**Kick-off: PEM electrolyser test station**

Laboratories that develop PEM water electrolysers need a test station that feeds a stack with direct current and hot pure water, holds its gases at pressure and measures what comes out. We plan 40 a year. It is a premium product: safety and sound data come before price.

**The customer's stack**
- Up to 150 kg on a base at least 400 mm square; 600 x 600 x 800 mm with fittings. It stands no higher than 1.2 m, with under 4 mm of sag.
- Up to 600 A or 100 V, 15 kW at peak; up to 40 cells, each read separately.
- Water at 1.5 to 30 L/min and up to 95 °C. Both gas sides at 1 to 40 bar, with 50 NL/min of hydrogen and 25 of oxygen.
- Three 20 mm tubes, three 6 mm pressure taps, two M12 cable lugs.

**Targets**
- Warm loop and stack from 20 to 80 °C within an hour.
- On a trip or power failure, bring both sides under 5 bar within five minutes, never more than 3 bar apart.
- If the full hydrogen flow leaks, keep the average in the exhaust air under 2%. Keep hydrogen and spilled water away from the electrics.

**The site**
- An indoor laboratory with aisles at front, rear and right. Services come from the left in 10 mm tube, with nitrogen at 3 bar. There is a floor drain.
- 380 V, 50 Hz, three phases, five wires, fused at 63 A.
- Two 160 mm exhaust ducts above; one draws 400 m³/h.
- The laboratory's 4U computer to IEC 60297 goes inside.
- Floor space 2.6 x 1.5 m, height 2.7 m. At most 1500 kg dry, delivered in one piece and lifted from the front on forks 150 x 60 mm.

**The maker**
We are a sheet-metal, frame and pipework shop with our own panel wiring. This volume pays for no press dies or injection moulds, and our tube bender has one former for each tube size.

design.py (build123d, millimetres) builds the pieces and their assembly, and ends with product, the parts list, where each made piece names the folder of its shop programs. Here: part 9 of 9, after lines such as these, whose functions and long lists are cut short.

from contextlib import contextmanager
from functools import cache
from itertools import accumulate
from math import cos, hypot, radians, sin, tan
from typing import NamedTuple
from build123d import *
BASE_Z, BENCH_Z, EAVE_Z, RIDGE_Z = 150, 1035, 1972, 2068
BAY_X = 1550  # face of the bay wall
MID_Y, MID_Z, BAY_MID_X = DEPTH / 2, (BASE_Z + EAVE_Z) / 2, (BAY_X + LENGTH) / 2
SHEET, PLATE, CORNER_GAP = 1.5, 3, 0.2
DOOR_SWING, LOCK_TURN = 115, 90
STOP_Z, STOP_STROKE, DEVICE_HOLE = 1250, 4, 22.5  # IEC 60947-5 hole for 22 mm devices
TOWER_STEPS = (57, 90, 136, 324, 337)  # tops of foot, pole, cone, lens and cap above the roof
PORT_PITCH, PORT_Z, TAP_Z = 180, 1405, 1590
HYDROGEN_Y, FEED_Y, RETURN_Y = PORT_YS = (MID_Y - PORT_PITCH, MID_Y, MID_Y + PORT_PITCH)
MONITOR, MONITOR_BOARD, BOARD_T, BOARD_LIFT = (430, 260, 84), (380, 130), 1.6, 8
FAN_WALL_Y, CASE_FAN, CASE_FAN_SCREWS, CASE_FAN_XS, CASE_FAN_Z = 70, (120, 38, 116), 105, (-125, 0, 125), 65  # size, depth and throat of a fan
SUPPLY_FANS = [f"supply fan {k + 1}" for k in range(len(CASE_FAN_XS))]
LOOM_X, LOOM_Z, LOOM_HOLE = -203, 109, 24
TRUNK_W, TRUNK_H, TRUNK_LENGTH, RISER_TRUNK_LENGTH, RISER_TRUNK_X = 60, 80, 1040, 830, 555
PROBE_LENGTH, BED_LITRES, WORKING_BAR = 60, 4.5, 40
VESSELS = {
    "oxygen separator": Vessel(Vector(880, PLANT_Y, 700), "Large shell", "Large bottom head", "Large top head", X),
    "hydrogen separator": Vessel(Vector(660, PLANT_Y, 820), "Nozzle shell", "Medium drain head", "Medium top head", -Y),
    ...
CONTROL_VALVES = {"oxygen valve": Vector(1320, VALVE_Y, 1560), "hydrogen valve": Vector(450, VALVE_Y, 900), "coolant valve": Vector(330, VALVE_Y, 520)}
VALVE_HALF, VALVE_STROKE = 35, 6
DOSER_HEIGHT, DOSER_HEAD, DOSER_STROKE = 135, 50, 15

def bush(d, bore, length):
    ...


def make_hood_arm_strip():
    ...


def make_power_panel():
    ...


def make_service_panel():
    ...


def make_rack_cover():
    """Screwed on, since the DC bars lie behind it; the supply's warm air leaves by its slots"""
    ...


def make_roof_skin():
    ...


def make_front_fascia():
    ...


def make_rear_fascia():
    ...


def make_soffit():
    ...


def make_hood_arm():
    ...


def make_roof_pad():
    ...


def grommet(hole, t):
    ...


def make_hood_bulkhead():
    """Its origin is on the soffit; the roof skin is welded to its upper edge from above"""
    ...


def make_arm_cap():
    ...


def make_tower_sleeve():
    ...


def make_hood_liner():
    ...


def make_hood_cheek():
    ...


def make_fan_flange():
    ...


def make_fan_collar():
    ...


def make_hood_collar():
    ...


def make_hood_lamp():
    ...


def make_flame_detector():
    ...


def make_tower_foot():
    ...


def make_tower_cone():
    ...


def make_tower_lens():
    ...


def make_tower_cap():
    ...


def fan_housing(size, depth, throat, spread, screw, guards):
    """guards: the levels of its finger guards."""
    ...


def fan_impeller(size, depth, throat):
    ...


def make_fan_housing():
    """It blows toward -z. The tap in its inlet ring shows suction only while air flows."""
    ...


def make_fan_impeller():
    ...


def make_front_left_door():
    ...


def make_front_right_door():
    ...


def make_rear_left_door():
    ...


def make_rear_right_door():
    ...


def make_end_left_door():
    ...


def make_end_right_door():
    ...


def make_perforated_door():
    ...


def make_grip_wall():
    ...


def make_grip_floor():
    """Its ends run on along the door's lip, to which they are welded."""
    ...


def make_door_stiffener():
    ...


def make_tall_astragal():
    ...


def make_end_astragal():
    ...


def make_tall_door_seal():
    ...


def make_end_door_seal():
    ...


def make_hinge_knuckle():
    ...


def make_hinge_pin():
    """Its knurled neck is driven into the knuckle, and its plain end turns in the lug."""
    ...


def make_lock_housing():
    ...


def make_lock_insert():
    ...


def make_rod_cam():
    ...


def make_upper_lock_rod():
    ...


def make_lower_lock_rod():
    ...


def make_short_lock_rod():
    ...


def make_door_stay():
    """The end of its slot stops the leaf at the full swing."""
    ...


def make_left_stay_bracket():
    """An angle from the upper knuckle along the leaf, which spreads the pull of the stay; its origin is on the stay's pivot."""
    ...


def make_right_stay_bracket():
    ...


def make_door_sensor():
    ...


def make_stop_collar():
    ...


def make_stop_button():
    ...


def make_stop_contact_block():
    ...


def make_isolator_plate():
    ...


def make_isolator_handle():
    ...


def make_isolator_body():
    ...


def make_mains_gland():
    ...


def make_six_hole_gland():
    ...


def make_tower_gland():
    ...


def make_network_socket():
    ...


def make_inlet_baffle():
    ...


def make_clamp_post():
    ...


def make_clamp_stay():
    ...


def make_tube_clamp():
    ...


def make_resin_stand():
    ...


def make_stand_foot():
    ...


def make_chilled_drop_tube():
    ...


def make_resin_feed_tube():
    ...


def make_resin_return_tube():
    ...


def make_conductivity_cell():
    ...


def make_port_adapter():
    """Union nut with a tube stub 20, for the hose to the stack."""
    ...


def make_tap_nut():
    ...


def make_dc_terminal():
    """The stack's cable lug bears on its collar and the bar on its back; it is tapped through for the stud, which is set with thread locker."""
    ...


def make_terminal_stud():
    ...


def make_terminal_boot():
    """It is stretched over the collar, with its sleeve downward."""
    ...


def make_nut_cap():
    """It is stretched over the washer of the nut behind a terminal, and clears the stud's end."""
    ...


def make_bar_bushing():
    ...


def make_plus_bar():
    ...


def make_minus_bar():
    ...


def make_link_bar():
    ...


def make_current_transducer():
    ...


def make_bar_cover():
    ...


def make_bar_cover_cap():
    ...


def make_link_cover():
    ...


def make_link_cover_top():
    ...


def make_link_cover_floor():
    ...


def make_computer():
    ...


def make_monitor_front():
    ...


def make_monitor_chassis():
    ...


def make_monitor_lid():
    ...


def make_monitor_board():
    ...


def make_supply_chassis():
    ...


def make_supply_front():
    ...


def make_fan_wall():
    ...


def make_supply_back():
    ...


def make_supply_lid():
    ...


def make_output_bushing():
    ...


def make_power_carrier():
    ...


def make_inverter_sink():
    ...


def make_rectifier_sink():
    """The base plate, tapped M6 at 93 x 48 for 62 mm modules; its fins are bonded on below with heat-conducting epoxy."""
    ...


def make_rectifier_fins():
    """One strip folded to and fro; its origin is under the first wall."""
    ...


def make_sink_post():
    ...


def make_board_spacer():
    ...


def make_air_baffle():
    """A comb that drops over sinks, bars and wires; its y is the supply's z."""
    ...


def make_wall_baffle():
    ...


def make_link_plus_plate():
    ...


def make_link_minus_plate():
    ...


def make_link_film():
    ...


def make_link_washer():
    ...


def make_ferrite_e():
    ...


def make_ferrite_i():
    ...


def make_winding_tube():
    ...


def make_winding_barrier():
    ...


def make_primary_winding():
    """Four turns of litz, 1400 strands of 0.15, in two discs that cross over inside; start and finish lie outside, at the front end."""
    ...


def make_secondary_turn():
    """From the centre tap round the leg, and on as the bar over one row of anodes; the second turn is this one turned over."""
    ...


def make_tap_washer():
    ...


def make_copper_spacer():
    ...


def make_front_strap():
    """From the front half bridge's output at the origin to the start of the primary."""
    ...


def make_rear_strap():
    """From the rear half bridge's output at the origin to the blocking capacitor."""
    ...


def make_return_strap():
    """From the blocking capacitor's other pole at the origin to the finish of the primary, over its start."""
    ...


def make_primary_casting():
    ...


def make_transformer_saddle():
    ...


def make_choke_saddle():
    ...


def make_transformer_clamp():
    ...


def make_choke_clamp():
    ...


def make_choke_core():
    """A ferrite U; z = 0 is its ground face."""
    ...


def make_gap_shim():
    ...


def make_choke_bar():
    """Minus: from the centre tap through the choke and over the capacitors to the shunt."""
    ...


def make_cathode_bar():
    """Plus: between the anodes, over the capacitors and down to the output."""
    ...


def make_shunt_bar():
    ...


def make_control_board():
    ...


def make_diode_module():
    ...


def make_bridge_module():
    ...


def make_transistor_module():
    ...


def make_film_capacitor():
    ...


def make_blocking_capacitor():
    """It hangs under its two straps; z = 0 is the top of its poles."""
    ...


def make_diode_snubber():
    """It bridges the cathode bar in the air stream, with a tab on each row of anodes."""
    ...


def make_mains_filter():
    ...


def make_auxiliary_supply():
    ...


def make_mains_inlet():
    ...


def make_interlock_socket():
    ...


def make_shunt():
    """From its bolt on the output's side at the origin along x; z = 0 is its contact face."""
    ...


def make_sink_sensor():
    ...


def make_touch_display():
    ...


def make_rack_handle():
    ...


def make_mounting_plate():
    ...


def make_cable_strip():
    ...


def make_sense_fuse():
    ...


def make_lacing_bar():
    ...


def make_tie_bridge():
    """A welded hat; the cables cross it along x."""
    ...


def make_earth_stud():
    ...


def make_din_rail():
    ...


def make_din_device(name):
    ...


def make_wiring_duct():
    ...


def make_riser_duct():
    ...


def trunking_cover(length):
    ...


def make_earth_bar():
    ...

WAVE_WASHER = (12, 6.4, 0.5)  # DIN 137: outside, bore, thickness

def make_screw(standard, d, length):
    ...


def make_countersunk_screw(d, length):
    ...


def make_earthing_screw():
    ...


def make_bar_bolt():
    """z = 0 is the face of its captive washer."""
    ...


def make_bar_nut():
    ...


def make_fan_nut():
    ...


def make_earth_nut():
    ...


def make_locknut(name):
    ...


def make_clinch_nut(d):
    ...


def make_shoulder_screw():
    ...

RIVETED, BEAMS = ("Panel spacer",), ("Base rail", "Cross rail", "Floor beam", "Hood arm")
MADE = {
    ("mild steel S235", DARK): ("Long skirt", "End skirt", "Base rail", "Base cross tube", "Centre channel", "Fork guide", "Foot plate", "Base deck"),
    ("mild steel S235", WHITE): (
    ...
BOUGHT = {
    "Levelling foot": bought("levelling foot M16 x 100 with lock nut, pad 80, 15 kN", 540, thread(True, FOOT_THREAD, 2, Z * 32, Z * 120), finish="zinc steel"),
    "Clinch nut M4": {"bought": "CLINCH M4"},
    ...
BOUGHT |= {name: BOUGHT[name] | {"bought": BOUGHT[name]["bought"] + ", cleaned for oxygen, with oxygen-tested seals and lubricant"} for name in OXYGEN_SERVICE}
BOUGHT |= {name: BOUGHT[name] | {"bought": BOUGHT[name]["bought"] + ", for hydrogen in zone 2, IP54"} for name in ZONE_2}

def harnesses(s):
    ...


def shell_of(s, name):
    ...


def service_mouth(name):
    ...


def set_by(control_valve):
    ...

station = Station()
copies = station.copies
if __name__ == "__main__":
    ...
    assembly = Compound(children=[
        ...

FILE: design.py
        *copies("Tap nut", make_tap_nut()),  # Tap nut
        *copies("Button screw M6x25", make_screw("ISO7380", 6, 25)),  # Button screw M6x25
        *copies("Port locknut", make_locknut("Port locknut")),  # Port locknut
        *copies("Port adapter", make_port_adapter()),  # Port adapter
        *copies("DC terminal", make_dc_terminal()),  # DC terminal
        *copies("Terminal stud", make_terminal_stud()),  # Terminal stud
        *copies("Terminal boot", make_terminal_boot()),  # Terminal boot
        *copies("Nut cap", make_nut_cap()),  # Nut cap
        *copies("Bar nut", make_bar_nut()),  # Bar nut
        *copies("Computer", make_computer()),  # Computer
        *copies("Supply chassis", make_supply_chassis()),  # Supply chassis
        *copies("Supply front", make_supply_front()),  # Supply front
        *copies("Fan wall", make_fan_wall()),  # Fan wall
        *copies("Supply back", make_supply_back()),  # Supply back
        *copies("Supply lid", make_supply_lid()),  # Supply lid
        *copies("Output bushing", make_output_bushing()),  # Output bushing
        *copies("Power carrier", make_power_carrier()),  # Power carrier
        *copies("Inverter sink", make_inverter_sink()),  # Inverter sink
        *copies("Rectifier sink", make_rectifier_sink()),  # Rectifier sink
        *copies("Link plus plate", make_link_plus_plate()),  # Link plus plate
        *copies("Link minus plate", make_link_minus_plate()),  # Link minus plate
        *copies("Link film", make_link_film()),  # Link film
        *copies("Link washer", make_link_washer()),  # Link washer
        *copies("Ferrite E", make_ferrite_e()),  # Ferrite E
        *copies("Ferrite I", make_ferrite_i()),  # Ferrite I
        *copies("Winding tube", make_winding_tube()),  # Winding tube
        *copies("Winding barrier", make_winding_barrier()),  # Winding barrier
        *copies("Primary winding", make_primary_winding()),  # Primary winding
        *copies("Secondary turn", make_secondary_turn()),  # Secondary turn
        *copies("Tap washer", make_tap_washer()),  # Tap washer
        *copies("Copper spacer", make_copper_spacer()),  # Copper spacer
        *copies("Front strap", make_front_strap()),  # Front strap
        *copies("Rear strap", make_rear_strap()),  # Rear strap
        *copies("Return strap", make_return_strap()),  # Return strap
        *copies("Blocking capacitor", make_blocking_capacitor()),  # Blocking capacitor
        *copies("Diode snubber", make_diode_snubber()),  # Diode snubber
        *copies("Transformer saddle", make_transformer_saddle()),  # Transformer saddle
        *copies("Choke saddle", make_choke_saddle()),  # Choke saddle
        *copies("Transformer clamp", make_transformer_clamp()),  # Transformer clamp
        *copies("Choke clamp", make_choke_clamp()),  # Choke clamp
        *copies("Choke core", make_choke_core()),  # Choke core
        *copies("Primary casting", make_primary_casting()),  # Primary casting
        *copies("Rectifier fins", make_rectifier_fins()),  # Rectifier fins
        *copies("Sink post", make_sink_post()),  # Sink post
        *copies("Air baffle", make_air_baffle()),  # Air baffle
        *copies("Wall baffle", make_wall_baffle()),  # Wall baffle
        *copies("Cap screw M5x70", make_screw("ISO4762", 5, 70)),  # Cap screw M5x70
        *copies("Gap shim", make_gap_shim()),  # Gap shim
        *copies("Choke bar", make_choke_bar()),  # Choke bar
        *copies("Cathode bar", make_cathode_bar()),  # Cathode bar
        *copies("Shunt bar", make_shunt_bar()),  # Shunt bar
        *copies("Control board", make_control_board()),  # Control board
        *copies("Diode module", make_diode_module()),  # Diode module
        *copies("Bridge module", make_bridge_module()),  # Bridge module
        *copies("Transistor module", make_transistor_module()),  # Transistor module
        *copies("Mains filter", make_mains_filter()),  # Mains filter
        *copies("Auxiliary supply", make_auxiliary_supply()),  # Auxiliary supply
        *copies("Mains inlet", make_mains_inlet()),  # Mains inlet
        *copies("Interlock socket", make_interlock_socket()),  # Interlock socket
        *copies("Shunt", make_shunt()),  # Shunt
        *copies("Sink sensor", make_sink_sensor()),  # Sink sensor
        *copies("Touch display", make_touch_display()),  # Touch display
        *copies("Rack handle", make_rack_handle()),  # Rack handle
        *copies("Link capacitor", make_film_capacitor()),  # Link capacitor
        *copies("Output capacitor", make_film_capacitor()),  # Output capacitor
        *copies("Case fan housing", fan_housing(*CASE_FAN, CASE_FAN_SCREWS, 4, [CASE_FAN[1] - 2])),  # Case fan housing
        *copies("Case fan impeller", fan_impeller(*CASE_FAN)),  # Case fan impeller
        *copies("Case grommet", grommet(LOOM_HOLE, PLATE)),  # Case grommet
        *copies("Board spacer", make_board_spacer()),  # Board spacer
        *copies("Cap screw M4x45", make_screw("ISO4762", 4, 45)),  # Cap screw M4x45
        *copies("Cap screw M5x90", make_screw("ISO4762", 5, 90)),  # Cap screw M5x90
        *copies("Cap screw M6x12", make_screw("ISO4762", 6, 12)),  # Cap screw M6x12
        *copies("Cap screw M6x16", make_screw("ISO4762", 6, 16)),  # Cap screw M6x16
        *copies("Cap screw M6x20", make_screw("ISO4762", 6, 20)),  # Cap screw M6x20
        *copies("Monitor chassis", make_monitor_chassis()),  # Monitor chassis
        *copies("Monitor front", make_monitor_front()),  # Monitor front
        *copies("Clinch nut M4", make_clinch_nut(4)),  # Clinch nut M4
        *copies("Countersunk screw M3x8", make_countersunk_screw(3, 8)),  # Countersunk screw M3x8
        *copies("Earthing screw", make_earthing_screw()),  # Earthing screw
        *copies("Standoff", bush(4.2, 3, BOARD_LIFT)),  # Standoff
        *copies("Monitor board", make_monitor_board()),  # Monitor board
        *copies("Button screw M3x6", make_screw("ISO7380", 3, 6)),  # Button screw M3x6
        *copies("Monitor lid", make_monitor_lid()),  # Monitor lid
        *copies("Bar bushing", make_bar_bushing()),  # Bar bushing
        *copies("Minus bar", make_minus_bar()),  # Minus bar
        *copies("Link bar", make_link_bar()),  # Link bar
        *copies("Bar bolt", make_bar_bolt()),  # Bar bolt
        *copies("Plus bar", make_plus_bar()),  # Plus bar
        *copies("Current transducer", make_current_transducer()),  # Current transducer
        *copies("Bar cover", make_bar_cover()),  # Bar cover
        *copies("Bar cover cap", make_bar_cover_cap()),  # Bar cover cap
        *copies("Stand foot", make_stand_foot()),  # Stand foot
        *copies("Resin stand", make_resin_stand()),  # Resin stand
        *copies("Conductivity cell", make_conductivity_cell()),  # Conductivity cell
        *copies("Chilled drop tube", make_chilled_drop_tube()),  # Chilled drop tube
        *copies("Resin feed tube", make_resin_feed_tube()),  # Resin feed tube
        *copies("Resin return tube", make_resin_return_tube()),  # Resin return tube
        *copies("Mounting plate", make_mounting_plate()),  # Mounting plate
        *copies("DIN rail", make_din_rail()),  # DIN rail
        *copies("Sense fuse", make_sense_fuse()),  # Sense fuse
        *copies("Main breaker", make_din_device("Main breaker")),  # Main breaker
        *copies("Distribution block", make_din_device("Distribution block")),  # Distribution block
        *copies("Supply breaker", make_din_device("Supply breaker")),  # Supply breaker
        *copies("Heater breaker", make_din_device("Heater breaker")),  # Heater breaker
        *copies("Pump breaker", make_din_device("Pump breaker")),  # Pump breaker
        *copies("Control breaker", make_din_device("Control breaker")),  # Control breaker
        *copies("Supply contactor", make_din_device("Supply contactor")),  # Supply contactor
        *copies("Inrush limiter", make_din_device("Inrush limiter")),  # Inrush limiter
        *copies("Contactor", make_din_device("Contactor")),  # Contactor
        *copies("Control supply", make_din_device("Control supply")),  # Control supply
        *copies("Inverter", make_din_device("Inverter")),  # Inverter
        *copies("Heater relay", make_din_device("Heater relay")),  # Heater relay
        *copies("Temperature limiter", make_din_device("Temperature limiter")),  # Temperature limiter
        *copies("Safety relay", make_din_device("Safety relay")),  # Safety relay
        *copies("Gas alarm unit", make_din_device("Gas alarm unit")),  # Gas alarm unit
        *copies("Insulation monitor", make_din_device("Insulation monitor")),  # Insulation monitor
        *copies("Voltage transducer", make_din_device("Voltage transducer")),  # Voltage transducer
        *copies("PLC", make_din_device("PLC")),  # PLC
        *copies("Signal module", make_din_device("Signal module")),  # Signal module
        *copies("Network hub", make_din_device("Network hub")),  # Network hub
        *copies("Signal terminals", make_din_device("Signal terminals")),  # Signal terminals
        *copies("Wiring duct cover", trunking_cover(TRUNK_LENGTH)),  # Wiring duct cover
        *copies("Riser duct cover", trunking_cover(RISER_TRUNK_LENGTH)),  # Riser duct cover
        *copies("Earth bar", make_earth_bar()),  # Earth bar
        *copies("Soffit", make_soffit()),  # Soffit
        *copies("Hood arm", make_hood_arm()),  # Hood arm
        *copies("Hood arm strip", make_hood_arm_strip()),  # Hood arm strip
        *copies("Roof pad", make_roof_pad()),  # Roof pad
        *copies("Fan flange", make_fan_flange()),  # Fan flange
        *copies("Fan collar", make_fan_collar()),  # Fan collar
        *copies("Hood liner", make_hood_liner()),  # Hood liner
        *copies("Hood cheek", make_hood_cheek()),  # Hood cheek
        *copies("Hood bulkhead", make_hood_bulkhead()),  # Hood bulkhead
        *copies("Arm cap", make_arm_cap()),  # Arm cap
        *copies("Tower sleeve", make_tower_sleeve()),  # Tower sleeve
        *copies("Six-hole gland", make_six_hole_gland()),  # Six-hole gland
        *copies("Tower gland", make_tower_gland()),  # Tower gland
        *copies("Front fascia", make_front_fascia()),  # Front fascia
        *copies("Rear fascia", make_rear_fascia()),  # Rear fascia
        *copies("Roof skin", make_roof_skin()),  # Roof skin
        *copies("Hood collar", make_hood_collar()),  # Hood collar
        *copies("Hood lamp", make_hood_lamp()),  # Hood lamp
        *copies("Flame detector", make_flame_detector()),  # Flame detector
        *copies("Tower foot", make_tower_foot()),  # Tower foot
        *copies("Tower cone", make_tower_cone()),  # Tower cone
        *copies("Tower lens", make_tower_lens()),  # Tower lens
        *copies("Tower cap", make_tower_cap()),  # Tower cap
        *copies("Fan housing", make_fan_housing()),  # Fan housing
        *copies("Fan impeller", make_fan_impeller()),  # Fan impeller
        *copies("Tall door seal", make_tall_door_seal()),  # Tall door seal
        *copies("Front left door", make_front_left_door()),  # Front left door
        *copies("Hinge knuckle", make_hinge_knuckle()),  # Hinge knuckle
        *copies("Left stay bracket", make_left_stay_bracket()),  # Left stay bracket
        *copies("Right stay bracket", make_right_stay_bracket()),  # Right stay bracket
        *copies("Door stiffener", make_door_stiffener()),  # Door stiffener
        *copies("Tall astragal", make_tall_astragal()),  # Tall astragal
        *copies("Stop collar", make_stop_collar()),  # Stop collar
        *copies("Stop button", make_stop_button()),  # Stop button
        *copies("Stop contact block", make_stop_contact_block()),  # Stop contact block
        *copies("Hinge pin", make_hinge_pin()),  # Hinge pin
        *copies("Door stay", make_door_stay()),  # Door stay
        *copies("Shoulder screw", make_shoulder_screw()),  # Shoulder screw
        *copies("Door sensor", make_door_sensor()),  # Door sensor
        *copies("Front right door", make_front_right_door()),  # Front right door
        *copies("Grip wall", make_grip_wall()),  # Grip wall
        *copies("Grip floor", make_grip_floor()),  # Grip floor
        *copies("Lock housing", make_lock_housing()),  # Lock housing
        *copies("Lock insert", make_lock_insert()),  # Lock insert
        *copies("Lock nut", make_locknut("Lock nut")),  # Lock nut
        *copies("Rod cam", make_rod_cam()),  # Rod cam
        *copies("Button screw M6x8", make_screw("ISO7380", 6, 8)),  # Button screw M6x8
        *copies("Lower lock rod", make_lower_lock_rod()),  # Lower lock rod
        *copies("Wave washer", bush(*WAVE_WASHER)),  # Wave washer
        *copies("Upper lock rod", make_upper_lock_rod()),  # Upper lock rod
        *copies("Rear left door", make_rear_left_door()),  # Rear left door
        *copies("Rear right door", make_rear_right_door()),  # Rear right door
        *copies("End door seal", make_end_door_seal()),  # End door seal
        *copies("End left door", make_end_left_door()),  # End left door
        *copies("End astragal", make_end_astragal()),  # End astragal
        *copies("End right door", make_end_right_door()),  # End right door
        *copies("Short lock rod", make_short_lock_rod()),  # Short lock rod
        *copies("Perforated door", make_perforated_door()),  # Perforated door
        *copies("Power panel", make_power_panel()),  # Power panel
        *copies("Isolator plate", make_isolator_plate()),  # Isolator plate
        *copies("Isolator handle", make_isolator_handle()),  # Isolator handle
        *copies("Isolator body", make_isolator_body()),  # Isolator body
        *copies("Network socket", make_network_socket()),  # Network socket
        *copies("Mains gland", make_mains_gland()),  # Mains gland
        *copies("Gland nut", make_locknut("Gland nut")),  # Gland nut
        *copies("Nut M5", make_fan_nut()),  # Nut M5
        *copies("Cap screw M5x25", make_screw("ISO4762", 5, 25)),  # Cap screw M5x25
        *copies("Inlet baffle", make_inlet_baffle()),  # Inlet baffle
        *copies("Clamp post", make_clamp_post()),  # Clamp post
        *copies("Clamp stay", make_clamp_stay()),  # Clamp stay
        *copies("Tube clamp", make_tube_clamp()),  # Tube clamp
        *copies("Cable strip", make_cable_strip()),  # Cable strip
        *copies("Lacing bar", make_lacing_bar()),  # Lacing bar
        *copies("Tie bridge", make_tie_bridge()),  # Tie bridge
        *copies("Earth stud", make_earth_stud()),  # Earth stud
        *copies("Riser duct", make_riser_duct()),  # Riser duct
        *copies("Fuse block", make_din_device("Fuse block")),  # Fuse block
        *copies("Relay module", make_din_device("Relay module")),  # Relay module
        *copies("Mains terminals", make_din_device("Mains terminals")),  # Mains terminals
        *copies("Load terminals", make_din_device("Load terminals")),  # Load terminals
        *copies("Wiring duct", make_wiring_duct()),  # Wiring duct
        *copies("Nut M6", make_earth_nut()),  # Nut M6
        *copies("Partition nut", make_locknut("Partition nut")),  # Partition nut
        *copies("Service panel", make_service_panel()),  # Service panel
        *copies("Rack cover", make_rack_cover()),  # Rack cover
        *copies("Link cover", make_link_cover()),  # Link cover
        *copies("Link cover floor", make_link_cover_floor()),  # Link cover floor
        *copies("Link cover top", make_link_cover_top()),  # Link cover top
    ])

    product = {
        "name": "PEM electrolyser stack test station",
        "yearly": 40,
        "pieces": {
            **{name: {"folder": name.lower().replace(" ", "_"), "material": material, "finish": finish, **({"set": True} if name in RIVETED else {})}
               for (material, finish), names in MADE.items() for name in names},
            **BOUGHT,
            **station.screw_pieces,
        },
        "bodies": station.bodies,
        "joins": station.joins,
        "joints": station.joints,
        "loops": station.loops,
        "stops": station.stops,
        "drives": station.drives,
        "tools": [{"on": "Bench top-1", "at": [BAY_MID_X, MID_Y, BENCH_Z], "payload_kg": 150}],
        "carries": [{"on": ["Bench top-1"], "newtons": 1500}],
        "fills": [{"in": shell_of(station, name), "of": bed, "litres": BED_LITRES} for name, bed in (("dryer", "silica gel"), ("resin bed", "ion exchange resin"))],
        # Supplies
        #   380 V 42 A, 3 phases, N and PE: cable 5 x 16 through the mains gland to terminals X0, isolator Q0, main breaker Q1 and distribution block X1
        #   24 V 20 A, for loads of 13.4 A: control supply G1 behind breaker F6, in six fused channels of F7; breaker F5 feeds the computer (230 V 1.1 A, X4, 3 x 1)
        #   0 to 100 V, 600 A: the DC supply (inlet, filter, bridge, link, two half bridges, blocking capacitor, transformer, diodes, choke, capacitors, shunt),
        #     over bars 40 x 10 to the two M12 studs of the bay wall; its own 24 V 4 A feed control board, gate drivers, display and three fans of 0.75 A.
        #     It gives 15 kW at most and floats; a boot covers each stud and its cable lug
        # Loads, with their drive and cable
        #   DC supply 27 A: breaker F1, contactor K1, inrush limiter R1, X3, 4 x 10
        #   Heater 6 kW 9 A: breaker F2, contactor K2 (its coil through the limiter B3), solid-state relay K5, X6, 4 x 2.5
        #   Circulation pump 550 W 1.4 A: breaker F3, contactor K3, inverter T1, X5, 4 x 1.5 screened
        #   Make-up pump 180 W 0.6 A: breaker F4, contactor K4, X2, 4 x 1.5 screened
        #   Two fans 24 V 1.3 A each, not cut by the stop button: gas alarm unit A7 and PLC A0, 2 x 0.5
        #   Two back-pressure regulators and the coolant valve 0.5 A each, 4 x 0.34 screened, and nine solenoid valves 0.35 A each, 2 x 0.5: signal modules A1 to A5,
        #     whose load supplies VALVES1 and VALVES2 come through the safety relay
        #   Two hood lamps 0.4 A each and the signal tower: relay module A6, 2 x 0.34 and 4 x 0.25 through the hood's gland
        # Inputs
        #   Pressure, temperature, level, flow, conductivity, water leak, dew point and both gas analysers: signal modules, screened; stack current and voltage (B1), insulation (B2): PLC
        #   Stop button, two door sensors, the wet room's airflow switch, the limit outputs of the analyser and of both separators' pressure and level, the PLC's watchdog
        #     and the mirror contacts of K1 and K2: safety relay A8; it drops all four contactors, the valves' power, the inverter's torque and the DC supply's output
        #   Two hydrogen detectors, the flame detector and the hood's airflow switch: gas alarm unit A7, and from it the safety relay
        #   Cell voltages: six panel sockets to the monitor board, 9 x 0.25, and by RS-485 to the PLC; DC supply, computer and PLC: Cat6 to the hub A9
        "cables": [],
        "harnesses": harnesses(station),
        "order": station.order,
        "show": [
            {"move": {"isolator": 90, "front lock": LOCK_TURN, "rear lock": LOCK_TURN, "end lock": LOCK_TURN, "rack lock": LOCK_TURN}, "seconds": 0.6},
            {"move": {"front right door": DOOR_SWING, "rear right door": DOOR_SWING, "end right door": DOOR_SWING}, "seconds": 1},
            {"move": {"front left door": DOOR_SWING, "rear left door": DOOR_SWING, "end left door": DOOR_SWING, "rack door": 55}, "seconds": 1},
            {"light": True, "seconds": 0.4},
            {"move": {"circulation pump": 1440, "extraction fan": 1440, "cabinet fan": 1440, **dict.fromkeys(SUPPLY_FANS, 1440), "makeup pump": DOSER_STROKE, **{name: VALVE_STROKE - 1 for name in CONTROL_VALVES}}, "seconds": 2, "steady": True},
            {"move": {"emergency stop": STOP_STROKE, "makeup pump": 0, **{name: 0 for name in CONTROL_VALVES}}, "seconds": 1},
        ],
        "spec": {
            "size": [None, None, RIDGE_Z + TOWER_STEPS[-1]],
            "grams": 1150000,
            "volts": 380, "amps": 42, "hz": 50, "ka": 10, "watts": 25000, "watts_lost": 1500, "cooling": "AF", "ip": "IP20",
            "mates": [["DIN rail-1", "DIN rail"], ["Main breaker-1", "DIN foot"], ["Front left door-1", "22 mm hole"], ["Power panel-1", "gland hole M40"],
                      ["Terminal stud-1", "stud M12"], ["Current transducer-1", "CT window 40"], ["Cathode bar-1", "bar end 40"], ["Shunt bar-1", "bar end 40"],
                      ["Rectifier sink-1", "sink 62"], ["Diode module-1", "module 62"]],
            "hot": {"Heating element-1": 120},
            "loads": [{"in": shell_of(station, name), "bar": WORKING_BAR} for name in VESSELS],  # the drain pot is vented, and sees this only if its vent is blocked
            "flows": [
                {"of": "water", "bar": WORKING_BAR, "in": [BAY_X, RETURN_Y, PORT_Z], "out": [BAY_X, FEED_Y, PORT_Z], "bore": 15},
                {"of": "hydrogen", "bar": WORKING_BAR, "in": [BAY_X, HYDROGEN_Y, PORT_Z], "out": service_mouth("hydrogen out"), **set_by("hydrogen valve")},
                {"of": "oxygen", "bar": WORKING_BAR, "in": [BAY_X, RETURN_Y, PORT_Z], "out": service_mouth("oxygen out"), **set_by("oxygen valve")},
                {"of": "water", "bar": 6, "in": service_mouth("cooling water in"), "out": service_mouth("cooling water out"), **set_by("coolant valve")},
                {"of": "water", "bar": 6, "in": service_mouth("chilled water in"), "out": service_mouth("chilled water out"), "bore": 4},
            ],
        },
    }
